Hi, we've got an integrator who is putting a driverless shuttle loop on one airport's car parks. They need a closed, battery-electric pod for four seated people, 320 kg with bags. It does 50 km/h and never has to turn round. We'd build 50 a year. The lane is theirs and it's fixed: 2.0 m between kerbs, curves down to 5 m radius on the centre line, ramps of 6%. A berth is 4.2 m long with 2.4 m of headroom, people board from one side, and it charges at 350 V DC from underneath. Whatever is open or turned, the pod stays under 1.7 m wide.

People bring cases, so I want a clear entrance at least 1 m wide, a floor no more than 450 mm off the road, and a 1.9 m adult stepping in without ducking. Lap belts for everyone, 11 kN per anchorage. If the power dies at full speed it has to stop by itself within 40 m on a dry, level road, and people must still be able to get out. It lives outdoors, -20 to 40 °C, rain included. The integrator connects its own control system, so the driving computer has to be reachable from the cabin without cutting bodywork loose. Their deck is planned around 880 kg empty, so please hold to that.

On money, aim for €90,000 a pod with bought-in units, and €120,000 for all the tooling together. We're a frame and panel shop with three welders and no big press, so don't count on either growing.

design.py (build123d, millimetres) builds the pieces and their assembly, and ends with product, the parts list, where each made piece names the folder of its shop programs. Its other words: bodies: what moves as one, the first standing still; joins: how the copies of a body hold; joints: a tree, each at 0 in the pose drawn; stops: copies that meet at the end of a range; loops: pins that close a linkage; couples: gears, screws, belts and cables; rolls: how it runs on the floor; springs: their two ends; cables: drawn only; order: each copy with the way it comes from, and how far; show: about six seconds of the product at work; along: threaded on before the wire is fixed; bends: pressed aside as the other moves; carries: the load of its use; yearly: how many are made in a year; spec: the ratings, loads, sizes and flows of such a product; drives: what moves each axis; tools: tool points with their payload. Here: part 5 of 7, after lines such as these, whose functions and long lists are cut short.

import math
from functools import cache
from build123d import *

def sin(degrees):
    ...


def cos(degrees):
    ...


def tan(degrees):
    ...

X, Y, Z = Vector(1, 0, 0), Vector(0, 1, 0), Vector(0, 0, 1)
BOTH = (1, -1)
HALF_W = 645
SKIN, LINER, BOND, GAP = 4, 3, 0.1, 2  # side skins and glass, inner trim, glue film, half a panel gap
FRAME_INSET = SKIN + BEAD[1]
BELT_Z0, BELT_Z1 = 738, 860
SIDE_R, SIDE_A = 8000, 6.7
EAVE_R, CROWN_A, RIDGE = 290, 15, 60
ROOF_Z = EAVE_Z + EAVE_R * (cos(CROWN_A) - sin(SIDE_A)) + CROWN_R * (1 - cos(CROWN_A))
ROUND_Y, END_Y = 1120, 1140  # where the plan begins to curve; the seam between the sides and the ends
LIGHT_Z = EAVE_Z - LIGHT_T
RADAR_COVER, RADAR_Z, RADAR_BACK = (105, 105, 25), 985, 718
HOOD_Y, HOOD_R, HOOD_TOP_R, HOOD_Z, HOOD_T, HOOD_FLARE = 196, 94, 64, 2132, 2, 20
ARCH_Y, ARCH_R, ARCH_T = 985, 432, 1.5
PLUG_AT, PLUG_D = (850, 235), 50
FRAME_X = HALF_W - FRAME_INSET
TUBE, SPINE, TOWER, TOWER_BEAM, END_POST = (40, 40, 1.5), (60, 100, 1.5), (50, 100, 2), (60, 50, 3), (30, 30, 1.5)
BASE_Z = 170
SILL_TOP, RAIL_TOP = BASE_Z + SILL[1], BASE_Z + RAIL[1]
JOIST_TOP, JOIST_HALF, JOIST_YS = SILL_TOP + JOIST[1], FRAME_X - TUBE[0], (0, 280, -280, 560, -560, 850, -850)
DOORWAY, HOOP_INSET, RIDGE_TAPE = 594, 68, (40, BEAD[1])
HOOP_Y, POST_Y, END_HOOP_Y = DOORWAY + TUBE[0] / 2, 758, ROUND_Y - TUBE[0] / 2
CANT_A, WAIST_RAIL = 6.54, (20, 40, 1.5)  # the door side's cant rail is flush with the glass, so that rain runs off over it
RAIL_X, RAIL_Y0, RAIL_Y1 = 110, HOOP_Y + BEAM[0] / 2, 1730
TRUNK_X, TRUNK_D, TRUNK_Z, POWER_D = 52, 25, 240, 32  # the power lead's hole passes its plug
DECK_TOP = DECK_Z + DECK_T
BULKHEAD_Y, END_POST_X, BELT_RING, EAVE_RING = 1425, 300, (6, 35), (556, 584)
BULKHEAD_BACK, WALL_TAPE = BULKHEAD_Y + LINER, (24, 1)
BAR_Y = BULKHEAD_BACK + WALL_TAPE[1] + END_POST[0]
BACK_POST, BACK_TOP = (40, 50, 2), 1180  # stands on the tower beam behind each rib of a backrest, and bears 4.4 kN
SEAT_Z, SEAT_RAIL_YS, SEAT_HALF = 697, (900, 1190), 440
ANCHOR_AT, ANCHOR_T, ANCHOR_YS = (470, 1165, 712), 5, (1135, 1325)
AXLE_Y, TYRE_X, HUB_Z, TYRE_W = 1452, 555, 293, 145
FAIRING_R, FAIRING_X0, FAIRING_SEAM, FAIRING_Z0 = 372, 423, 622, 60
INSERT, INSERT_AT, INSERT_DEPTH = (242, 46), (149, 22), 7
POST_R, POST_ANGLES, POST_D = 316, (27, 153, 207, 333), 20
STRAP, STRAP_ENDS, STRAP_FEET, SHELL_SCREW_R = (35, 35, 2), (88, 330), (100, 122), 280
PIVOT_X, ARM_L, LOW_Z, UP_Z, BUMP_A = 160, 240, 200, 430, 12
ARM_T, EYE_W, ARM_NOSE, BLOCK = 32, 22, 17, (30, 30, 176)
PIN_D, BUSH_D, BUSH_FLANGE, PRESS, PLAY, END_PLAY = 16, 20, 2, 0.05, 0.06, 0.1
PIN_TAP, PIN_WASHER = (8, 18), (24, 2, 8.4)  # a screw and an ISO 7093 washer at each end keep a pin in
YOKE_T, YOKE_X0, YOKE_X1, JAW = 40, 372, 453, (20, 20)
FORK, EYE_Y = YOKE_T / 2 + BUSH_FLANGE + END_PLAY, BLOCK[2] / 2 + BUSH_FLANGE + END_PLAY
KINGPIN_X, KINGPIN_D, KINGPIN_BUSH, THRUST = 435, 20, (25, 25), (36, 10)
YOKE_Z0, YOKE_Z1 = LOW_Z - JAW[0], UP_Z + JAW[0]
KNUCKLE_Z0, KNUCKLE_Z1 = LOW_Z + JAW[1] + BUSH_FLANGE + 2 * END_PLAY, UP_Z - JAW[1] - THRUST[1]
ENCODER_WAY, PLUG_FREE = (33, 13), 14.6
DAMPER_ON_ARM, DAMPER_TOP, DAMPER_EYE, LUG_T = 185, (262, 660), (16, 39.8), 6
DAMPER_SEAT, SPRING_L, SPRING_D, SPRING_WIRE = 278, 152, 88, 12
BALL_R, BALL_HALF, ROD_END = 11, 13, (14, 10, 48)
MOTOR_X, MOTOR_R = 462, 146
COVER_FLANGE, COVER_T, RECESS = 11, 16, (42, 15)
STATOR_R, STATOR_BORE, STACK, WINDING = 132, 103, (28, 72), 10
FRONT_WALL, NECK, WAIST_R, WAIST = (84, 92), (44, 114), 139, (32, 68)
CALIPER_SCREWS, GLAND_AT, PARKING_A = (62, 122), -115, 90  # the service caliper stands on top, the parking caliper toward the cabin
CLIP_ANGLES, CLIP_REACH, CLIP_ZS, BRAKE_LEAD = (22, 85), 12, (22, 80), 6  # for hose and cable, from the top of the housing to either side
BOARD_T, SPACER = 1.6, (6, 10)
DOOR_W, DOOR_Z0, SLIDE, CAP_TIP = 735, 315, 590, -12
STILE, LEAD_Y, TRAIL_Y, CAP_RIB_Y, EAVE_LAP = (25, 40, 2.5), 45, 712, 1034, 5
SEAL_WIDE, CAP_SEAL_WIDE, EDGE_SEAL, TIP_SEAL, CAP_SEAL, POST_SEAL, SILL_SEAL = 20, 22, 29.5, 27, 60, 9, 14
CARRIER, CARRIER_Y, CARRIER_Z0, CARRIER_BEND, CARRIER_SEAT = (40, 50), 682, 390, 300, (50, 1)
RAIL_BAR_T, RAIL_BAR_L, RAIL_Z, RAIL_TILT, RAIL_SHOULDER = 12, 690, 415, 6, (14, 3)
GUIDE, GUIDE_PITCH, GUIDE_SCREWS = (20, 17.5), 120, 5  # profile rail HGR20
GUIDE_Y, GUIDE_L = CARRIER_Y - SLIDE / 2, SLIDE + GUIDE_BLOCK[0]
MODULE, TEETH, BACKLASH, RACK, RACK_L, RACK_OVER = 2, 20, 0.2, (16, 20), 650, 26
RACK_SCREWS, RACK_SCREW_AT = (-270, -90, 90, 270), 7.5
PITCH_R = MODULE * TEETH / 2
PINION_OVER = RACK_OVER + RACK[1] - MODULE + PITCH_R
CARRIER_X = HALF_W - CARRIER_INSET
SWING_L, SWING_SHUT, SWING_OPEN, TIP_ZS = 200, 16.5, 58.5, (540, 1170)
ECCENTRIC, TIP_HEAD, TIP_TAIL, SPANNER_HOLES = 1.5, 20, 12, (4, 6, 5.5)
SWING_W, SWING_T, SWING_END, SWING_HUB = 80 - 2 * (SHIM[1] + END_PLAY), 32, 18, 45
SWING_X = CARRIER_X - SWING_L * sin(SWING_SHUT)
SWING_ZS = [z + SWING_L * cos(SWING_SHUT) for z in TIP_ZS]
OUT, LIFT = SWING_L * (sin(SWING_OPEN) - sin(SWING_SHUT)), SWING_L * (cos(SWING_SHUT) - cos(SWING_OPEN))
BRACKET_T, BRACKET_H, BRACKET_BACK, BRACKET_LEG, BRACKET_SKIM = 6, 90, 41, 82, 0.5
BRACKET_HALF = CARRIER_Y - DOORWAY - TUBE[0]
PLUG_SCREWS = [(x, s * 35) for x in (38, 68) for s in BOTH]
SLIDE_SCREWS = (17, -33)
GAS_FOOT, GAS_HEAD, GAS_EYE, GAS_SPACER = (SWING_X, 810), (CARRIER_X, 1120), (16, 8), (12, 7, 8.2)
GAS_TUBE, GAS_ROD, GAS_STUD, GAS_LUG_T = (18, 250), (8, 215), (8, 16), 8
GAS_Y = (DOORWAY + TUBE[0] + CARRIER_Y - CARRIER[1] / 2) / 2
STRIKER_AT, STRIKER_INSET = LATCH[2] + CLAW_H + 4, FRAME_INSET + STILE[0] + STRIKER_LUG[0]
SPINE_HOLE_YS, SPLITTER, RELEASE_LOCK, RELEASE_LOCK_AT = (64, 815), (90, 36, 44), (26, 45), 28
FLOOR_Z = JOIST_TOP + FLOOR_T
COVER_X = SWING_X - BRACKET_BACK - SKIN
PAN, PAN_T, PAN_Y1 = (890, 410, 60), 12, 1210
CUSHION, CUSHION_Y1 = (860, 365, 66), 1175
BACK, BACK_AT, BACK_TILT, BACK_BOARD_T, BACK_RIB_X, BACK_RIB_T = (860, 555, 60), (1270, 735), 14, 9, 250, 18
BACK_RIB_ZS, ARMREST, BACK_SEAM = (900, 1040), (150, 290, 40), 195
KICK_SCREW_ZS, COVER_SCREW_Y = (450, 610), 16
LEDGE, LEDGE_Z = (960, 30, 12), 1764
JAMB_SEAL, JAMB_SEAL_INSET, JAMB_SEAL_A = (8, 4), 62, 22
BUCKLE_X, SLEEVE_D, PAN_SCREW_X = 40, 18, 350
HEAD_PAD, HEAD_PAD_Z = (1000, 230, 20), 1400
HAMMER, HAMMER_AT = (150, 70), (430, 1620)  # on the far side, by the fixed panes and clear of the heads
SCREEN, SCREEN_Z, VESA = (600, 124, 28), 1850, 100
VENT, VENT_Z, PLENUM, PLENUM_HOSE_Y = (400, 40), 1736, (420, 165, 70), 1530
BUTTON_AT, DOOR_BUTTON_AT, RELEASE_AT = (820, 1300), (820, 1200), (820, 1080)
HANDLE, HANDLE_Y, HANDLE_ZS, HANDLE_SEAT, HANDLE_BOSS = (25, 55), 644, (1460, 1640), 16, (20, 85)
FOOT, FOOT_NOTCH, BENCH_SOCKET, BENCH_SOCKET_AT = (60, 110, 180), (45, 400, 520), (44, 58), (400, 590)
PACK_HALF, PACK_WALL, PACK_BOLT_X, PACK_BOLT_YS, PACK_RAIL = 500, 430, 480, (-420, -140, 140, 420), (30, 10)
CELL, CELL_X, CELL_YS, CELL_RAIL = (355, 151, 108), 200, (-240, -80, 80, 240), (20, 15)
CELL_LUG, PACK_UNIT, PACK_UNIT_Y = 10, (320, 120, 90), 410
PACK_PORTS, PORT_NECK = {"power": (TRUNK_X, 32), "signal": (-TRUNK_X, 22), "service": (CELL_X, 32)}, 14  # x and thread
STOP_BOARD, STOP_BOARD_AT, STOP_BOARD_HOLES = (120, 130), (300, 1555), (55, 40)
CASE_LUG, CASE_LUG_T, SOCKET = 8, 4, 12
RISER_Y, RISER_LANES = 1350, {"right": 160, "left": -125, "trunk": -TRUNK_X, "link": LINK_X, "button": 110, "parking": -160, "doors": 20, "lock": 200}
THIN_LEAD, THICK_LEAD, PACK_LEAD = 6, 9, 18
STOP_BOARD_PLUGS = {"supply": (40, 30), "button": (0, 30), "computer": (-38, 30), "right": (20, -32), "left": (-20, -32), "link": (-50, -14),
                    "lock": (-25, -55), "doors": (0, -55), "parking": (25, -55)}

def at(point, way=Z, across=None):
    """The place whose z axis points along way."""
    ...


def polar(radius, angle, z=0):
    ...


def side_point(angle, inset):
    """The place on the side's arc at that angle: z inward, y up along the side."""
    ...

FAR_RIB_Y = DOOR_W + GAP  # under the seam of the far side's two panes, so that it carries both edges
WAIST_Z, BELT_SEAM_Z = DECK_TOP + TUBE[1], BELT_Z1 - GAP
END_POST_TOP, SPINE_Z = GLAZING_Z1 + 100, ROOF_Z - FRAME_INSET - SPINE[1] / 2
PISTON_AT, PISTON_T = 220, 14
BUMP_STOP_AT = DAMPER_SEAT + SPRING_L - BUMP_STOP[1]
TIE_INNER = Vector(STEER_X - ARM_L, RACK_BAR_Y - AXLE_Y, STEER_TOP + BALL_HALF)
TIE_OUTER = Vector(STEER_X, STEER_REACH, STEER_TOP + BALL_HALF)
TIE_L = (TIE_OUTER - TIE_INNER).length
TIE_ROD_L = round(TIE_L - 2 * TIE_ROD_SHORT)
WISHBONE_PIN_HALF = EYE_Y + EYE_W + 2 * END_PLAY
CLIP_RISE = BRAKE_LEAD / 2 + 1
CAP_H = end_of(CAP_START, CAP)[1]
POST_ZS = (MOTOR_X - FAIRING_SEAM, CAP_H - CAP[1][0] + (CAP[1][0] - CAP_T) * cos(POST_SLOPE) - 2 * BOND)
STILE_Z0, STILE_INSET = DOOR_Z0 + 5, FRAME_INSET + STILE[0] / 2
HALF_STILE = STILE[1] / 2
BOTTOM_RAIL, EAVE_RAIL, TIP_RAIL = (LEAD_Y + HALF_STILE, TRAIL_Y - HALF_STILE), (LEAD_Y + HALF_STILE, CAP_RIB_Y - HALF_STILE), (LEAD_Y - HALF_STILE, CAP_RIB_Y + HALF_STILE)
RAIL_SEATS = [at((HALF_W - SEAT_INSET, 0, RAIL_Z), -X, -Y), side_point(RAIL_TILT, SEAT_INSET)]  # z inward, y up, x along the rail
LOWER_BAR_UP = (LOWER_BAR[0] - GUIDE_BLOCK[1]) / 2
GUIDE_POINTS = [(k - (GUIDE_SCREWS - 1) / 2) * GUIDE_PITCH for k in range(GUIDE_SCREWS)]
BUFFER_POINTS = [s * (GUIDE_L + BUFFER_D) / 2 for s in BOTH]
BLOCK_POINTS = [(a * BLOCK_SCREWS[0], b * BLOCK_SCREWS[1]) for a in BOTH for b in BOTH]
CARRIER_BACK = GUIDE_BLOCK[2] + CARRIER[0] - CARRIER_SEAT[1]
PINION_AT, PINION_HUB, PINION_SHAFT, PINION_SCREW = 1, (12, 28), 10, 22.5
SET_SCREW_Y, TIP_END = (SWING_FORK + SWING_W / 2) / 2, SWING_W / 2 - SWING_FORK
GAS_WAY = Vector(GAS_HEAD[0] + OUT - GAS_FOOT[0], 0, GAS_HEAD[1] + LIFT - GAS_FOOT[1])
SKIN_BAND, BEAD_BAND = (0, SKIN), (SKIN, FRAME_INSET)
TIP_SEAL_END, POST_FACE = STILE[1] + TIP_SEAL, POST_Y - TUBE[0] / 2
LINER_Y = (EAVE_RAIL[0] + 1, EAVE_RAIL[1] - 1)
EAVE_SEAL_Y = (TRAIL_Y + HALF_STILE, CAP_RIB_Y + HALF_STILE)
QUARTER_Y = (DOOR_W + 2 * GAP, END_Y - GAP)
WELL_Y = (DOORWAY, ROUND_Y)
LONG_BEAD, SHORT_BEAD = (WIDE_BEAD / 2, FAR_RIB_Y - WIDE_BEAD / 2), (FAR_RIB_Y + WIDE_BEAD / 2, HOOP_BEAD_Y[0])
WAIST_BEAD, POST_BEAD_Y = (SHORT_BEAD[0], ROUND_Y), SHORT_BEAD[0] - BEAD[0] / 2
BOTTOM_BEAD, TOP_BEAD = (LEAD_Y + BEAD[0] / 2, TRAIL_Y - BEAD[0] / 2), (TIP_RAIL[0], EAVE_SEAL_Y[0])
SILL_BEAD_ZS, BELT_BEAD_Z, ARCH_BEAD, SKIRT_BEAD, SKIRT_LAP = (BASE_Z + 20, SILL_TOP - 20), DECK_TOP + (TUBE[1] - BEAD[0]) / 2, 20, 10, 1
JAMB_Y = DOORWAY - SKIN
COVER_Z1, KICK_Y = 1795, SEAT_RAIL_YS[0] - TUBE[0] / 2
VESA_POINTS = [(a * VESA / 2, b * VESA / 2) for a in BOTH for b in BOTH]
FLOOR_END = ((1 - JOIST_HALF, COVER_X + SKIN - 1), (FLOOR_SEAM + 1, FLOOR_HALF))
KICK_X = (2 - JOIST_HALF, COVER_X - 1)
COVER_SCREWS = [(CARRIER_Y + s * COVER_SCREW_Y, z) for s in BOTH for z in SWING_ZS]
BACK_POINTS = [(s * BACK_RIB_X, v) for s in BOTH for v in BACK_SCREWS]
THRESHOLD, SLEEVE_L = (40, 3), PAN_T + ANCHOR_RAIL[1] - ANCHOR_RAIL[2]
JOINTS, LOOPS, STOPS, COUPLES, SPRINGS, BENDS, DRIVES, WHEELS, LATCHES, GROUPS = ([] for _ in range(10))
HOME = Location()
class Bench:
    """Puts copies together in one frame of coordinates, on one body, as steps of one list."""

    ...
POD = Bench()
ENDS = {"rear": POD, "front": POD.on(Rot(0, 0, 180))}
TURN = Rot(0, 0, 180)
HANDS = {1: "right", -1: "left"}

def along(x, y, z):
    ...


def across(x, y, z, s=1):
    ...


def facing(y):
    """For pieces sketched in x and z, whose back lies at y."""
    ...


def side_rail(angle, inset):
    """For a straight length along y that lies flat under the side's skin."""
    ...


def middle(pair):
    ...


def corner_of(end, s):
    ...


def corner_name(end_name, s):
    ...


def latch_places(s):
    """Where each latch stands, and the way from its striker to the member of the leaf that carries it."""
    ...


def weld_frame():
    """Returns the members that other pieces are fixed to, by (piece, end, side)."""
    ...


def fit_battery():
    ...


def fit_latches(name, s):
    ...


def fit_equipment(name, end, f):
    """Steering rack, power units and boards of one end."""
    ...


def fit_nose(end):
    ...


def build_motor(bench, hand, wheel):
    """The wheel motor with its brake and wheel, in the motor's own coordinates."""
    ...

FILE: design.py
def keep_pin(bench, point, way, body=None):
    bench.put("Pin washer", at(point, way), way, 20, body)
    bench.screws("Screw M8x16", [Vector(point) + way * PIN_WASHER[1]], way, body)


def hang_wishbones(name, corner, hand):
    """Two wishbones and the coil-over. x runs outward, and the nose lies toward hand * y."""
    lower, upper, tube, rod = (f"{name} {part}" for part in ("lower arm", "upper arm", "damper", "damper rod"))
    for z, body in ((LOW_Z, lower), (UP_Z, upper)):
        arm = corner.aside(Pos(PIVOT_X, 0, z), body)
        wishbone = arm.put("Wishbone")
        for x, y in ((0, EYE_Y), (ARM_L, FORK)):
            for s in BOTH:
                arm.put("Pivot bush", at((x, s * y, 0), s * Y), [-s * Y * (EYE_W + 3), Z * 40], press=wishbone)
        corner.take(arm, "wishbone", X, 500)
        corner.put("Wishbone pin", at((PIVOT_X, -WISHBONE_PIN_HALF, z), Y), hand * Y, 420)
        corner.screws("Set screw M6x6", [(PIVOT_X, 0, z + PIN_D / 2 + 6)], Z)
        for s in BOTH:
            keep_pin(corner, (PIVOT_X, s * WISHBONE_PIN_HALF, z), s * Y)
    foot, head = Vector(PIVOT_X + DAMPER_ON_ARM, 0, LOW_Z), Vector(DAMPER_TOP[0], 0, DAMPER_TOP[1])
    lean = (head - foot).normalized()
    strut = corner.on(at(foot, lean, Y.cross(lean)), tube)
    damper = [strut.copy("Damper body"), strut.copy("Damper rod", body=rod), strut.copy("Coil spring", Pos(0, 0, DAMPER_SEAT)),
              strut.copy("Bump stop", Pos(0, 0, BUMP_STOP_AT), rod)]
    corner.step(damper, X, 450)
    for piece, p, half, body in (("Bolt M12x110", foot, FORK + EYE_W, lower), ("Bolt M12x70", head, YOKE_T / 2 + LUG_T, None)):
        corner.screws(piece, [p - hand * Y * half], -hand * Y, body)
        corner.put("Nut M12", at(p + hand * Y * half, hand * Y), hand * Y, 40, body)

    bump = corner.joint(f"{name} suspension", "hinge", "chassis", lower, (PIVOT_X, 0, LOW_Z), -Y, range=[-BUMP_A, BUMP_A])
    corner.joint(f"{name} upper pivot", "hinge", "chassis", upper, (PIVOT_X, 0, UP_Z), -Y)
    corner.joint(f"{name} damper foot", "hinge", lower, tube, foot, -Y)
    corner.joint(f"{name} damper stroke", "slide", tube, rod, foot + lean * PISTON_AT, lean)
    corner.loop(rod, "chassis", head, -Y)
    STOPS.extend({"joint": bump, "at": s * BUMP_A, "between": damper[:2]} for s in BOTH)
    BENDS.append([damper[3], damper[0]])
    SPRINGS.append({"copy": damper[2], "from": [tube, strut.point(0, 0, DAMPER_SEAT)], "to": [rod, strut.point(0, 0, DAMPER_SEAT + SPRING_L)]})


def fit_corner(name, end_name, corner, hand):
    """Motor, wheel, yoke, tie rod and fairing are built as one module and pinned to the wishbones."""
    lower, upper, yoke, knuckle, wheel, tie = (f"{name} {part}" for part in ("lower arm", "upper arm", "yoke", "knuckle", "wheel", "tie rod"))
    module = corner.aside(body=knuckle)
    motor = module.on(across(MOTOR_X, 0, HUB_Z))
    stator, rotor, tyre = build_motor(motor, hand, wheel)
    module.put("Kingpin seal", Pos(KINGPIN_X, 0, (LOW_Z + JAW[1] + KNUCKLE_Z0) / 2), -Z, 100)
    module.put("Yoke", Pos(KINGPIN_X, 0, HUB_Z) * facing(0), -X, 100, yoke)
    module.step([module.copy("Thrust race", Pos(KINGPIN_X, 0, KNUCKLE_Z1)), module.copy("Thrust cap", Pos(KINGPIN_X, 0, KNUCKLE_Z1 + THRUST[1] / 2), yoke)], Y, 160)
    module.put("Kingpin", Pos(KINGPIN_X, 0, YOKE_Z0), Z, 300, yoke)
    module.screws("Set screw M8x10", [(KINGPIN_X, -YOKE_T / 2, UP_Z)], -Y, yoke)
    for z, way in ((YOKE_Z0, -Z), (YOKE_Z1, Z)):
        keep_pin(module, (KINGPIN_X, 0, z), way, yoke)
    inner, outer = (Vector(p.X, hand * p.Y, p.Z) for p in (TIE_INNER, TIE_OUTER))
    way, lead = (inner - outer).normalized(), (TIE_L - TIE_ROD_L) / 2
    link = module.aside(body=tie)
    link.put("Tie rod", at(outer + way * lead, way))
    for p, inward, body in ((outer, way, knuckle), (inner, -way, f"{end_name} rack")):
        eye = link.aside(at(p, Z, inward))
        eye.step([eye.copy("Rod end"), eye.copy("Rod end ball", body=body)])
        eye.put("Thin nut M10", at((lead, 0, 0), -X), X, 40)
        link.take(eye, "rod end", -inward, 40)
    module.take(link, "tie rod", -X, 120)
    module.screws("Screw M10x45", [outer + Z * BALL_HALF], Z)
    motor.each("Fairing strap", [at(polar(middle(STRAP_ENDS), a, -STRAP[0] / 2), polar(1, a), Z) for a in POST_ANGLES], -Z, 100)
    motor.screws("Screw M6x14", [polar(r, a, -STRAP[2]) for r in STRAP_FEET for a in POST_ANGLES], -Z, path=[-Z * 100])
    module.put(f"Fairing shell {HANDS[hand]}", across(FAIRING_SEAM, 0, HUB_Z, -1), -X, 480)
    motor.screws("Tapping screw 4.8x13", [polar(SHELL_SCREW_R, a, FAIRING_X0 - MOTOR_X) for a in POST_ANGLES], -Z)
    cap = module.aside(across(FAIRING_SEAM, 0, HUB_Z))
    dish = cap.put(f"Fairing cap {HANDS[hand]}")
    for a in POST_ANGLES:
        post = cap.put("Fairing post", Rot(0, 0, a) * Pos(POST_R, 0, 0), -Z, 60, glue=dish)
        cap.put("Brass insert", at(polar(POST_R, a, POST_ZS[0]), -Z), -Z, 30, press=post)
    cap.put("Fairing insert", Pos(hand * INSERT_AT[0], INSERT_AT[1], CAP_H), Z, 30, glue=dish)
    cap.put("Valve plug", Pos(hand * INSERT_AT[0], INSERT_AT[1], CAP_H - INSERT_DEPTH), Z, 30)
    module.take(cap, "fairing cap", X, 240)
    motor.screws("Screw M6x14", [polar(POST_R, a, -STRAP[2]) for a in POST_ANGLES], -Z, path=[-Z * 100])
    corner.take(module, "corner", X, 550)
    for z, s in ((UP_Z, 1), (LOW_Z, -1)):
        corner.put("Shoulder screw 16x90", at((PIVOT_X + ARM_L, -hand * 45, z), -hand * Y), -hand * Y, 130, yoke)
        corner.put("Nut M12", at((PIVOT_X + ARM_L, hand * 45, z), hand * Y), hand * Y, 30, yoke)
        corner.screws("Set screw M6x12", [(PIVOT_X + ARM_L, 0, z + s * JAW[0])], s * Z, yoke)
    corner.screws("Screw M10x40", [inner + Z * BALL_HALF], Z, f"{end_name} rack", [Z * 50, X * 140, hand * Y * 500])

    corner.joint(f"{name} yoke pivot", "hinge", lower, yoke, (PIVOT_X + ARM_L, 0, LOW_Z), -Y)
    corner.loop(upper, yoke, (PIVOT_X + ARM_L, 0, UP_Z), -Y)
    corner.joint(f"{name} kingpin", "hinge", yoke, knuckle, (KINGPIN_X, 0, HUB_Z), Z)
    corner.joint(f"{name} tie rod end", "ball", f"{end_name} rack", tie, inner, way)
    corner.loop(tie, knuckle, outer, Z, type="ball")
    drive = POD.joint(f"{name} drive", "hinge", knuckle, wheel, corner.point(TYRE_X, 0, HUB_Z), X)
    DRIVES.append({"joint": drive, "by": [stator, rotor], "rated": 90, "peak": 200, "speed": 3000, "brake": True})
    WHEELS.append([drive, tyre])

def fit_door(name, s, f):
    leaf, carrier, pinion, arms = f"{name} door", f"{name} carrier", f"{name} pinion", (f"{name} lower swing arm", f"{name} upper swing arm")
    door = POD.aside(Pos(OUT, s * SLIDE, LIFT), leaf)

    def y_at(y):
        return Pos(0, s * y, 0)

    lead = door.put("Lead stile", y_at(LEAD_Y))
    bottom = door.put("Door bottom rail", at((HALF_W - STILE_INSET, s * middle(BOTTOM_RAIL), STILE_Z0 + HALF_STILE), Y, X), s * Y, 50, weld=lead)
    top = door.put("Door top rail", y_at(middle(BOTTOM_RAIL)) * side_rail(SIDE_A, STILE_INSET), s * Y, 50, weld=lead)
    eave = door.put("Cap eave rail", y_at(middle(EAVE_RAIL)) * side_point(SIDE_A + EAVE_LAP, STILE_INSET + 3) * at((0, HALF_STILE, 0), X, Z), s * Y, 50, weld=lead)
    trail = door.put("Trailing stile", y_at(TRAIL_Y), X, 100, weld=[bottom, top, eave])
    rib = door.put("Cap rib", y_at(CAP_RIB_Y), s * Y, 50, weld=eave)
    tip = door.put("Cap tip rail", at((RIDGE - HALF_STILE, s * middle(TIP_RAIL), ROOF_Z - STILE_INSET), Y, Z), -X, 50, weld=[lead, rib])
    seats = [door.on(y_at(GUIDE_Y) * seat) for seat in RAIL_SEATS]
    for seat, piece, up in zip(seats, ("Lower rail bar", "Upper rail bar"), (LOWER_BAR_UP, 0)):
        seat.put(piece, at((0, up, -RAIL_BAR_T / 2), X, Y), Z, 50, weld=[lead, trail])
    for (place, toward), member in zip(latch_places(s).values(), (bottom, lead, trail)):
        face, axis = (place * Pos(0, 0, STRIKER_AT)).position, Plane(place).z_dir
        door.put("Striker lug", at(face, axis, toward), -toward, 60, weld=member)
        door.put("Striker", at(face, -axis), -axis, 30)
    travel = s * SLIDE / 2  # of the blocks from the rails' middle
    for seat in seats:
        guide = seat.step([seat.copy("Guide rail"), seat.copy("Guide block", Pos(travel, 0, 0), carrier)], Z, 60)
        seat.screws("Screw M5x20", [(u, 0, 9) for u in GUIDE_POINTS], Z)
        buffers = seat.each("Door buffer", [Pos(s * u, 0, 0) for u in BUFFER_POINTS], Z, 30)
    rack = seats[0].put("Door rack", Pos(0, RACK_OVER, 0), Z, 50)
    seats[0].screws("Screw M5x25", [(u, RACK_OVER + RACK_SCREW_AT, RACK[0]) for u in RACK_SCREWS], Z)
    beads = [door.pour("Bottom bead", at((HALF_W - middle(BEAD_BAND), s * middle(BOTTOM_BEAD), STILE_Z0 + HALF_STILE), Y, X), bottom),
             door.pour("Stile bead", y_at(TRAIL_Y), trail), door.pour("Stile bead", y_at(LEAD_Y), lead),
             door.pour("Top bead", y_at(middle(TOP_BEAD)) * side_rail(SIDE_A, middle(BEAD_BAND)), top),
             door.pour("Cap bead", y_at(LEAD_Y), lead), door.pour("Cap bead", y_at(CAP_RIB_Y), rib),
             door.pour("Tip bead", at((RIDGE - HALF_STILE, s * middle(TIP_RAIL), ROOF_Z - middle(BEAD_BAND)), Y, Z), tip)]
    pane = door.aside()
    glass = pane.put("Door glass", y_at((DOOR_W + GAP) / 2), glue=beads[:4])
    pane.put("Door lining", y_at(middle(BOTTOM_RAIL)), -X, 100, glue=pane.pour("Lining bead", y_at(middle(BOTTOM_RAIL)), glass))
    door.take(pane, "door pane", X, 100)
    roof = door.aside()
    cap = roof.put("Door cap", y_at(END_Y / 2), glue=beads[3:])
    roof.put("Cap liner", y_at(middle(LINER_Y)), -X - Z, 100, glue=cap)
    door.take(roof, "door cap", X + Z, 100)
    for piece, y, way, skins in (("Edge seal", TIP_RAIL[0] - EDGE_SEAL / 2, -s * Y, [lead, glass, cap]), ("Cap end seal", TIP_RAIL[1] + CAP_SEAL_WIDE / 2, s * Y, [rib, cap]),
                                 ("Cap tip seal", middle(TIP_RAIL), -Z, cap), ("Cap eave seal", middle(EAVE_SEAL_Y), -X, cap)):
        door.put(piece, y_at(y), way, 60, glue=skins)
    for piece in ("Stile trim", "Stile trim foot"):
        door.put(piece, facing(s * (LEAD_Y - 13) + SKIN / 2), -s * Y, 60, glue=lead)

    post = door.aside(y_at(CARRIER_Y - SLIDE), carrier)
    bar = post.put("Carrier post")
    for t in BOTH:
        post.each("Pivot bush", [at((CARRIER_X, t * CARRIER[1] / 2, z), -t * Y) for z in TIP_ZS], t * Y, 40, press=bar)
    gear = post.on(RAIL_SEATS[0] * Pos(0, PINION_OVER, 0))
    rolled = gear.on(Rot(0, 0, -90 - math.degrees(travel / PITCH_R)), pinion)
    motor = gear.step([gear.copy("Slide motor", Pos(0, 0, CARRIER_BACK)), rolled.copy("Slide motor shaft", Pos(0, 0, CARRIER_BACK))], Z, 90)
    gear.screws("Screw M5x16", [(t * SLIDE_SCREWS[0], SLIDE_SCREWS[1], CARRIER_BACK + 5) for t in BOTH], Z)
    wheel = rolled.put("Door pinion", HOME, -Z, 50)
    rolled.screws("Set screw M5x8", [(PINION_HUB[0], 0, PINION_SCREW)], X)
    door.take(post, "carrier", -X, 100)
    for seat in RAIL_SEATS:
        door.on(y_at(CARRIER_Y - SLIDE) * seat, carrier).screws("Screw M5x45", [(u, v, CARRIER_BACK) for u, v in BLOCK_POINTS], Z)
    a = SWING_OPEN - math.degrees(math.asin(ECCENTRIC / SWING_L))  # the tip pins are drawn in the middle of their setting
    swings = [Bench(at((SWING_X, s * CARRIER_Y, z), (cos(a), 0, sin(a)), (sin(a), 0, -cos(a))), arm, door.steps) for z, arm in zip(SWING_ZS, arms)]
    links = []
    for swing in swings:
        fork = swing.on(HOME if s > 0 else Rot(180, 0, 0))
        links.append(fork.put("Swing arm", HOME, -X, 200))
        swing.put("Tip pin", at((SWING_L, -s * SWING_W / 2, ECCENTRIC), s * Y, -Z), s * Y, 100)
        fork.screws("Set screw M6x6", [(SWING_L, SET_SCREW_Y, -SWING_T / 2)], -Z)

    for z, bracket in zip(SWING_ZS, f["brackets", s]):
        for t in BOTH:
            POD.put("Bracket bush", at((SWING_X, s * CARRIER_Y + t * (BRACKET_HALF - BRACKET_T), z), t * Y), [-t * Y * 12, Z * 70], press=bracket)
    POD.on(Pos(0, s * POST_Y, 0) * side_point(SIDE_A, FRAME_INSET + TUBE[0] / 2)).put("Post plug", at((0, 0, 0), Y, X), Y, 40, glue=f["door post", s])
    POD.put("Post seal", Pos(0, s * (POST_FACE - POST_SEAL / 2), 0), X, 100, glue=f["door post", s])
    POD.take(door, "door", X, 700)
    low, high = (Bench(swing.frame, swing.body) for swing in swings)
    flange = POD.on(at((SWING_X, s * (CARRIER_Y + BRACKET_HALF - BRACKET_SKIM), SWING_ZS[0]), s * Y, X))
    cabin = [-X * 300, -s * Y * 600]
    shims = [at((SWING_X, s * CARRIER_Y + t * (SWING_W / 2 + END_PLAY), z), t * Y) for z in SWING_ZS for t in BOTH]
    POD.each("Shim", shims, [Z * 58, *cabin], 0)
    drive = POD.step([flange.copy("Plug motor"), low.copy("Plug motor shaft", at((0, s * BRACKET_HALF, 0), s * Y, Z))], [s * Y * 105, Z * 260, *cabin])
    flange.screws("Screw M6x14", [(x, y, 8) for x, y in PLUG_SCREWS], Z, path=[Z * 90, -X * 300, -Z * 600])
    POD.step([high.copy("Pivot pin", at((0, -BRACKET_HALF, 0), Y, Z))], [s * Y * 110, *cabin])
    for swing, link in zip((low, high), links):
        POD.step([swing.copy("Cross pin", Pos(0, 0, -SWING_T / 2), press=link)], [Vector(swing.way(Z)) * 45, Z * 60, *cabin])
    rod, tube, lean = f"{name} gas rod", f"{name} gas tube", GAS_WAY.normalized()
    foot = Vector(GAS_FOOT[0], s * GAS_Y, GAS_FOOT[1])
    strut, reach = POD.on(at(foot, lean, Y.cross(lean))), CARRIER_Y - CARRIER[1] / 2 - GAS_Y
    eyes = ((foot, s * Y, "chassis"), (foot + GAS_WAY, -s * Y, carrier))
    for p, way, body in eyes:
        POD.put("Eye spacer", at(p - way * reach, way), [way * 10, *cabin], body=body)
    POD.step([strut.copy("Gas spring rod", body=rod), strut.copy("Gas spring tube", body=tube)], cabin)
    for (p, way, body), onward in zip(eyes, (cabin, [-s * Y * 300])):
        POD.put("Shoulder screw 8x16", at(p + way * (GAS_STUD[1] - reach), way), [way * 30, *onward], body=body)

    slide = f"{name} door slide"
    tips = [(CARRIER_X + OUT, s * CARRIER_Y, z + LIFT) for z in TIP_ZS]
    plug = POD.joint(f"{name} door plug", "hinge", "chassis", arms[0], (SWING_X, s * CARRIER_Y, SWING_ZS[0]), -Y, range=[SWING_SHUT - SWING_OPEN, 0], after={slide: -SLIDE})
    POD.joint(f"{name} upper swing", "hinge", "chassis", arms[1], (SWING_X, s * CARRIER_Y, SWING_ZS[1]), -Y)
    POD.joint(f"{name} carrier pivot", "hinge", arms[0], carrier, tips[0], -Y)
    POD.loop(arms[1], carrier, tips[1], -Y)
    POD.joint(f"{name} gas spring foot", "hinge", "chassis", rod, foot, -Y)
    POD.joint(f"{name} gas spring stroke", "slide", rod, tube, foot + lean * (GAS_ROD[1] - 20), lean)
    POD.loop(tube, carrier, foot + GAS_WAY, -Y)
    POD.joint(slide, "slide", carrier, leaf, seats[0].point(travel, 0, GUIDE[1] / 2), s * Y, range=[-SLIDE, 0])
    turn = POD.joint(f"{name} pinion turn", "hinge", carrier, pinion, gear.point(0, 0, 0), X)
    COUPLES.append({"follows": turn, "drive": slide, "ratio": s / math.radians(PITCH_R), "between": [wheel, rack]})
    STOPS.extend({"joint": slide, "at": value, "between": [guide[1], buffer]} for value, buffer in zip((0, -SLIDE), buffers))
    DRIVES.append({"joint": plug, "by": drive, "rated": 90, "peak": 130, "speed": 42, "brake": True})
    DRIVES.append({"joint": slide, "by": motor, "rated": 120, "peak": 150, "speed": 250})


def fit_cabin(f):
    for s, joists in zip(BOTH, (f["joists"][3::2], f["joists"][4::2])):
        POD.put("Floor end", Pos(middle(FLOOR_END[0]), s * middle(FLOOR_END[1]), JOIST_TOP), [Z * 5, -s * Y * 400, X * 1300], glue=joists)
    f["floor"] = POD.put("Floor", Pos(0, 0, JOIST_TOP), [Z * 5, X * 1300], glue=f["joists"][:5])
    POD.put("Step riser", across(JOIST_HALF, 0, SILL_TOP), X, 100, glue=f["sills"][1])
    for (name, end), s in zip(ENDS.items(), BOTH):
        tapes = [end.put("Wall tape", Pos(t * END_POST_X, BULKHEAD_BACK + WALL_TAPE[1] / 2, (DECK_TOP + END_POST_TOP) / 2), -Y, 50, glue=post) for t, post in zip(BOTH, f["posts", name])]
        wall = end.aside(facing(BULKHEAD_BACK))
        bulkhead = wall.put("Bulkhead", glue=tapes)
        wall.put("Screen", Pos(0, SCREEN_Z, LINER), Z, 40)
        wall.screws("Screw M4x12", [(x, SCREEN_Z + y, 0) for x, y in VESA_POINTS], -Z)
        wall.put("Head pad", Pos(0, HEAD_PAD_Z, LINER), Z, 40, glue=bulkhead)
        wall.put("Emergency hammer", Pos(-s * HAMMER_AT[0], HAMMER_AT[1], LINER), Z, 40, glue=bulkhead)
        seat = Bench(end.frame, steps=wall.steps)
        seat.put("Ledge", Pos(0, BULKHEAD_Y, LEDGE_Z), -Y, 50, glue=bulkhead)
        seat.each("Back rib", [across(t * BACK_RIB_X - BACK_RIB_T / 2, 0, 0) for t in BOTH], -Y, 50, glue=bulkhead)
        swing = {"at": [-540, s * BULKHEAD_Y, 0], "axis": [0, 0, -s], "angle": 30}
        POD.take(wall, "end wall", [-s * Y * 950, -Z * 20, X * 1400], turn=swing)
        end.screws("Tapping screw 4.8x25", [(t * BACK_RIB_X, BULKHEAD_BACK + BACK_POST[2], z) for t in BOTH for z in BACK_RIB_ZS], Y, path=[Y * 500])
        end.put("Air vent", Pos(0, 0, VENT_Z) * facing(BULKHEAD_BACK), [Y * 5, -Z * 300, Y * 600], glue=bulkhead)
        lean = end.on(at((0, *BACK_AT), (0, -cos(BACK_TILT), sin(BACK_TILT)), X) * Pos(0, BACK[1] / 2, 0))
        board = lean.put("Back board", Pos(0, 0, -BACK_BOARD_T), Z, 900)
        lean.screws("Tapping screw 4.8x32", [(u, v, 0) for u, v in BACK_POINTS], Z, path=[Z * 900])
        lean.put("Backrest", HOME, Z, 900, glue=board)  # on bonded hook-and-loop tape, so it pulls off the screws
    for name, s in zip(ENDS, BOTH):
        POD.put("Roof well", Pos(0, s * middle(WELL_Y), 0), [-s * Y * 450, (X + Z) * 300], glue=[f["hoop", name], f["spine"], f["cant", s, 1]])
        POD.put("Headliner", Pos(0, s * (DOORWAY + BULKHEAD_Y) / 2, 0), [-s * Y * 1000, -Z * 250, X * 1200], glue=[f["door hoop", s], f["spine"]])
    POD.put("Centre headliner", TURN, [-Z * 250, X * 1300], glue=f["spine"])
    for end in ENDS.values():
        for t in BOTH:
            seat = Vector(t * (ANCHOR_AT[0] + ANCHOR_T), *ANCHOR_AT[1:])
            end.put("Belt reel", at(seat, t * X, -Y), [Z * 250, -Y * 150, t * X * 300])
            end.put("Reel bolt", at(seat + t * X * 4, t * X), t * X, 250)


def fit_bench(name, s, f):
    end = ENDS[name]
    pan = end.put("Seat pan", Pos(0, PAN_Y1, SEAT_Z), -Y, 900)
    end.screws("Tapping screw 4.8x25", [(t * PAN_SCREW_X, SEAT_RAIL_YS[0], SEAT_Z + PAN_T) for t in BOTH], Z, path=[Z * 130, -Y * 600])
    buckles = [(t * BUCKLE_X, SEAT_RAIL_YS[1], SEAT_Z + PAN_T) for t in BOTH]
    end.each("Crush sleeve", [Pos(x, y, z - SLEEVE_L) for x, y, z in buckles], [Z * 70, -Y * 800], 0)
    end.each("Buckle", [Pos(p) * (HOME if t > 0 else TURN) for p, t in zip(buckles, BOTH)], -Y, 800)
    end.each("Buckle bolt", [Pos(x, y, z + 4) for x, y, z in buckles], [Z * 130, -Y * 800], 0)
    kick = end.aside()
    panel = kick.put("Kick panel", at((s * middle(KICK_X), KICK_Y - SKIN / 2 + s * SKIN / 2, FLOOR_Z), -s * Y, s * X))
    kick.put("Kick pad", Pos(0, 0, FLOOR_Z) * facing(KICK_Y - SKIN), -Y, 50, glue=panel)
    kick.put("Bench socket", Pos(s * BENCH_SOCKET_AT[0], 0, BENCH_SOCKET_AT[1]) * facing(KICK_Y - SKIN), -Y, 50)
    kick.put("Button nut", at((s * BENCH_SOCKET_AT[0], KICK_Y, BENCH_SOCKET_AT[1]), Y), Y, 50)
    end.take(kick, "kick panel", -Y, 600)
    end.screws("Tapping screw 4.8x13", [(t * RAIL_X, KICK_Y - SKIN, z) for t in BOTH for z in KICK_SCREW_ZS], -Y, path=[-Y * 600])
    end.put("Cushion", Pos(0, CUSHION_Y1 - CUSHION[1] / 2, SEAT_Z + PAN_T), -Y, 800, glue=pan)
    POD.put("Pillar foot", Pos(COVER_X, s * (DOORWAY + FOOT[1] / 2), FLOOR_Z), [-X * 200, -s * Y * 500], glue=f["cover", s])


def fit_pillar(s, f):
    cover, cabin = POD.aside(), [-X * 200, -s * Y * 500]
    f["cover", s] = cover.put("Pillar cover", across(COVER_X + SKIN / 2 - s * SKIN / 2, 0, 0, s))
    for piece, (y, z) in (("Stop button", BUTTON_AT), ("Door button", DOOR_BUTTON_AT)):
        cover.put(piece, at((COVER_X, s * y, z), -X, Y), -X, 60)
        cover.put("Button nut", across(COVER_X + SKIN, s * y, z), X, 50)
    y, z = RELEASE_AT
    cover.step([cover.copy(piece, at((COVER_X, s * y, z), -X, Y)) for piece in ("Release handle", "Release guard")], -X, 60)
    cover.step([cover.copy("Release splitter", across(COVER_X + SKIN, s * y, z)),
                cover.copy("Release lock", across(COVER_X + SKIN + SPLITTER[2], s * (y + RELEASE_LOCK_AT), z))], X, 50)
    POD.take(cover, "pillar cover", cabin)
    POD.screws("Button screw M4x10", [(COVER_X, s * y, z) for y, z in COVER_SCREWS], -X, path=cabin)
    POD.put("Grab handle", at((COVER_X, s * HANDLE_Y, middle(HANDLE_ZS)), -X, Y), cabin)
    POD.screws("Screw M8x35", [(COVER_X - HANDLE_SEAT, s * HANDLE_Y, z) for z in HANDLE_ZS], -X, path=cabin)
    trims = [POD.put(piece, facing(s * (DOORWAY - SKIN / 2) + SKIN / 2), -s * Y, 100, glue=f["door hoop", s]) for piece in ("Jamb trim", "Lower jamb trim")]
    POD.put("Jamb seal", Pos(0, s * (JAMB_Y - JAMB_SEAL[1] / 2), 0), -s * Y, 100, glue=trims[0])


def fit_skins(f):
    tape = POD.put("Ridge tape", along(RIDGE_TAPE[0] / 2 - SPINE[0], 0, ROOF_Z - SKIN - RIDGE_TAPE[1] / 2), Z, 50, glue=f["spine"])
    POD.put("Sill seal", along(HALF_W - STILE_INSET, 0, SILL_TOP + SILL_SEAL / 2), X, 100, glue=f["sills"][1])
    bead_x, on_cant, on_eave = HALF_W - middle(BEAD_BAND), side_rail(CANT_A, middle(BEAD_BAND)), side_rail(SIDE_A, middle(BEAD_BAND))
    sill_beads = {s: [POD.pour("Sill bead", along(s * bead_x, 0, z), f["sills"][s]) for z in SILL_BEAD_ZS] for s in BOTH}
    mid_bead, beads = POD.pour("Rib bead", TURN, f["rib", 0]), {}
    for name, s in zip(ENDS, BOTH):
        def pour(piece, y, place, member):
            return POD.pour(piece, Pos(0, s * y, 0) * place, member)

        waist, hoop = along(bead_x, 0, BELT_SEAM_Z), f["hoop", name]
        beads[s, 1] = [pour("Post bead", POST_BEAD_Y, HOME, f["door post", s]), pour("Waist bead", middle(WAIST_BEAD), waist, f["waist", s, 1]),
                       pour("Hoop bead", END_HOOP_Y, HOME, hoop), pour("Short bead", middle(SHORT_BEAD), on_cant, f["cant", s, 1])]
        beads[s, -1] = [pour("Rib bead", FAR_RIB_Y, TURN, f["rib", s]), pour("Waist bead", middle(WAIST_BEAD), TURN * waist, f["waist", s, -1]),
                        pour("Far hoop bead", END_HOOP_Y, TURN, hoop), pour("Short bead", middle(SHORT_BEAD), TURN * on_eave, f["cant", s, -1])]
        beads[s, "long"] = [pour(piece, middle(LONG_BEAD), TURN * place, rail)
                            for piece, place, rail in zip(("Eave bead", "Long bead"), (on_eave, along(bead_x, 0, JOIST_TOP - TUBE[1] / 2)), f["far rails", s])]
    for s in BOTH:
        POD.put("Rocker", across(s * (HALF_W - SKIN), 0, BASE_Z, s), s * X, 50, glue=sill_beads[s])
    for (name, end), s in zip(ENDS.items(), BOTH):
        round_end = end.on(Pos(0, ROUND_Y, 0))
        rib_bead, _, *roof_beads = beads[s, -1]
        POD.put("Far roof", Pos(0, s * END_Y / 2, 0) * TURN, Z - X, 200, glue=[tape, mid_bead, rib_bead, *roof_beads, beads[s, "long"][0]])
        POD.put("Door glass", Pos(0, s * (DOOR_W + GAP) / 2, 0) * TURN, -X, 100, glue=[mid_bead, rib_bead, *beads[s, "long"]])
        for side, turn in ((1, HOME), (-1, TURN)):
            POD.put("Quarter glass", Pos(0, s * middle(QUARTER_Y), 0) * turn, side * X, 100, glue=beads[s, side])
        belt_bead = round_end.pour("Belt bead", HOME, f["belt", name])
        panels = [end.put(f"Side panel {HANDS[t]}", HOME, t * X + Y * 0.3, 100, glue=[belt_bead, *beads[s, s * t][:2], *sill_beads[s * t]]) for t in BOTH]
        end.put("Sill plug", across(-s * FRAME_X, *PLUG_AT, -s), -s * X, 30, glue=f["sills"][-1])
        panels.append(round_end.put("Belt front", Pos(0, 0, BELT_Z0), Y, 100, glue=belt_bead))
        round_end.pour("Skirt bead", HOME, f["Belt ring", name], *panels)
        bead = round_end.pour("Glazing bead", HOME, f["gutter", name], *f["flanges", name])
        face = round_end.aside()
        glazing = face.put("End glazing", glue=bead)
        face.put("Sensor bezel", HOME, Y, 120, glue=glazing)
        cover = face.put("Radar cover", HOME, Y, 60, glue=glazing)
        face.put("Radar", at((0, RADAR_BACK, RADAR_Z), Y, X), -Y, 60, glue=cover)
        if name == "rear":
            for piece in ("Upper sensor cover", "Lower sensor cover"):
                face.put(piece, HOME, -X, 60, glue=glazing)
        round_end.take(face, "end glazing", Y, 800)
        bead = round_end.pour("Guide bead", HOME, f["Eave ring", name])
        round_end.put("LED strip", Pos(0, 0, LIGHT_Z), Y, 600, glue=bead)
        guide = round_end.put("Light guide", Pos(0, 0, LIGHT_Z), Y, 600, glue=bead)
        bead = round_end.pour("Dome bead", HOME, f["gutter", name], guide)
        roof = round_end.aside()
        dome = roof.put("Roof dome", glue=bead)
        hood = roof.aside()
        shell = hood.put("Antenna hood", glue=dome)
        hood.put("Antenna", Pos(0, HOOD_Y, HOOD_Z - HOOD_T), -Z, 110, glue=shell)
        roof.take(hood, "antenna", Z, 60)
        round_end.take(roof, "roof dome", Z, 320)


FRAME = weld_frame()
fit_battery()
for end_name, side in zip(ENDS, BOTH):
    fit_latches(end_name, side)
for end_name, pod_end in ENDS.items():
    for side in BOTH:
        hang_wishbones(corner_name(end_name, side), corner_of(pod_end, side), side)
    fit_equipment(end_name, pod_end, FRAME)
    fit_nose(pod_end)
    for side in BOTH:
        fit_corner(corner_name(end_name, side), end_name, corner_of(pod_end, side), side)
fit_cabin(FRAME)
fit_skins(FRAME)
for end_name, side in zip(ENDS, BOTH):
    fit_door(end_name, side, FRAME)
    fit_pillar(side, FRAME)
    fit_bench(end_name, side, FRAME)
POD.put("Threshold", along(JOIST_HALF - 1 - THRESHOLD[0] / 2, 0, FLOOR_Z + THRESHOLD[1] / 2), Z, 50, glue=FRAME["floor"])


# ======================================================================== harness
CABLES = []
POWER, SIGNAL, HOSE = "#e2661c plastic", "black rubber", "grey plastic"
NOTCH_Z, RISE_Y, PILLAR_Y = DECK_TOP + 35, BAR_Y + 44, ARCH_Y - 40


def route(bench, d, points, body="chassis"):
    """The stations of a cable along straights whose corners are rounded."""
    points = [Vector(p) for p in points]
    ways = [(b - a).normalized() for a, b in zip(points, points[1:])]
    stations = [(points[0], ways[0])]
    for p, before, after in zip(points[1:], ways, ways[1:]):
        lead_in = 3.3 * d * tan(before.get_angle(after) / 2)
        stations += [(p - before * lead_in, before), (p + after * lead_in, after)]
    stations.append((points[-1], ways[-1]))
    return [[body, bench.point(*p), bench.way(way)] for p, way in stations]


def lead(bench, d, finish, *points, then=()):
    CABLES.append({"d": d, "finish": finish, "through": route(bench, d, points) + list(then)})


def socket(sockets, size, centre, z, turn=0):
    return {name: Vector(*centre, z + size[2] + SOCKET) + Vector(x, y).rotate(Axis.Z, turn) for name, (x, y, _) in sockets.items()}


def level(point, z):
    return Vector(point.X, point.Y, z)


def rising(start, z, *points):
    return start, level(start, z), *points


def arch(a, b, z):
    return a, level(a, z), level(b, z), b


def riser(lane, low, high, finish):
    """From under the bench, up behind the backrest and through the bulkhead's opening to a socket on the deck."""
    return ((lane, RISER_Y, low), (lane, RISER_Y, NOTCH_Z), (lane, RISE_Y, NOTCH_Z), (lane, RISE_Y, high), level(finish, high), finish)


def wire_battery():
    """The string leaves the rear contactor unit, runs down one row of modules and back up the other."""
    inner, unit_inner, turn = CELL_X - CELL[0] / 2, CELL_X - PACK_UNIT[0] / 2, CELL_X + CELL[0] / 2 + 32

    def chain(bench, d, finish, ys, z):
        for a, b in zip(ys, ys[1:]):
            first, last = (CELL_X + (CELL if y in CELL_YS else PACK_UNIT)[0] / 2 for y in (a, b))
            lead(bench, d, finish, (first, a + 40, z), (turn, a + 40, z), (turn, b - 40, z), (last, b - 40, z))

    chain(POD, 8, POWER, (*CELL_YS, PACK_UNIT_Y), TRUNK_Z)
    lead(POD, 8, POWER, (inner, CELL_YS[0], TRUNK_Z), (-inner, CELL_YS[0], TRUNK_Z))
    chain(ENDS["front"], 8, POWER, CELL_YS, TRUNK_Z)
    lead(POD, 8, POWER, (-inner, CELL_YS[-1] + 45, TRUNK_Z), (unit_inner, PACK_UNIT_Y - 45, TRUNK_Z))
    for d, finish, s, z in ((PACK_LEAD, POWER, 1, TRUNK_Z + 24), (THIN_LEAD, SIGNAL, -1, TRUNK_Z - 24)):  # from contactor to contactor, from monitor to monitor
        lead(POD, d, finish, (s * unit_inner, PACK_UNIT_Y, z), (0, PACK_UNIT_Y - 45, z), (0, 45 - PACK_UNIT_Y, z), (-s * unit_inner, -PACK_UNIT_Y, z))
    for end in ENDS.values():
        chain(end, 5, SIGNAL, (-PACK_UNIT_Y, *CELL_YS), TRUNK_Z + 25)
        lead(end, 5, SIGNAL, (-unit_inner, PACK_UNIT_Y + 40, TRUNK_Z), (unit_inner, PACK_UNIT_Y + 40, TRUNK_Z))
        for d, finish, x in ((PACK_LEAD, POWER, TRUNK_X), (THICK_LEAD, SIGNAL, -TRUNK_X), *([(PACK_LEAD, POWER, CELL_X)] if end is POD else [])):
            lead(end, d, finish, (x, PACK_UNIT_Y + PACK_UNIT[1] / 2, TRUNK_Z), (x, PACK_HALF - PORT_NECK, TRUNK_Z))


def wire_corner(end, body, s, inverter, hose, cable):
    """Phases, encoder, brake hose and parking cable hang in free loops from the frame to the knuckle."""
    def motor(*points):
        return [(s * (MOTOR_X + w), AXLE_Y + u, HUB_Z + v) for u, v, w in points]

    def clipped(angle, veer=0):
        u, v, _ = Vector(polar(MOTOR_R + CLIP_RISE, 90 + angle)) + Vector(polar(CLIP_REACH, 180 + angle))
        return motor((u - veer, v, -55), *([(u, v, 0)] if veer else []), (u, v, FRONT_WALL[1]))

    phases, encoder = (rising(inverter[name], z, (inverter[name].X, 1240, z)) for name, z in (("phases", 420), ("encoder", 445)))
    for d, finish, frame, knuckle in (
            (12, POWER, phases, motor((GLAND_AT, 0, -45), (GLAND_AT, 0, STACK[0] - WINDING))),
            (5, SIGNAL, encoder, motor((-95, 25, -55), (-95, 25, -32), (-ENCODER_WAY[0], 0, -32), (-ENCODER_WAY[0], 0, RECESS[1] - SPACER[1] - BOARD_T))),
            (BRAKE_LEAD, SIGNAL, rising(hose, 465, *([(s * 250, hose.Y, 465)] if s < 0 else []), (s * 250, 1262, 465)), clipped(CLIP_ANGLES[0], 18)),
            (BRAKE_LEAD, SIGNAL, rising(cable, 395, *([(-100, 1255, 395), (120, 1255, 395), (200, 1340, 395), (200, 1340, 335)] if s > 0 else [(-190, 1320, 395), (-190, 1320, 360)])),
             clipped(CLIP_ANGLES[1]))):
        lead(end, d, finish, *frame, then=route(end, d, knuckle, body))


def board_plugs():
    return {plug: Vector(STOP_BOARD_AT[0] + x, STOP_BOARD_AT[1] + y, DECK_TOP + SPACER[1] + BOARD_T) for plug, (x, y) in STOP_BOARD_PLUGS.items()}
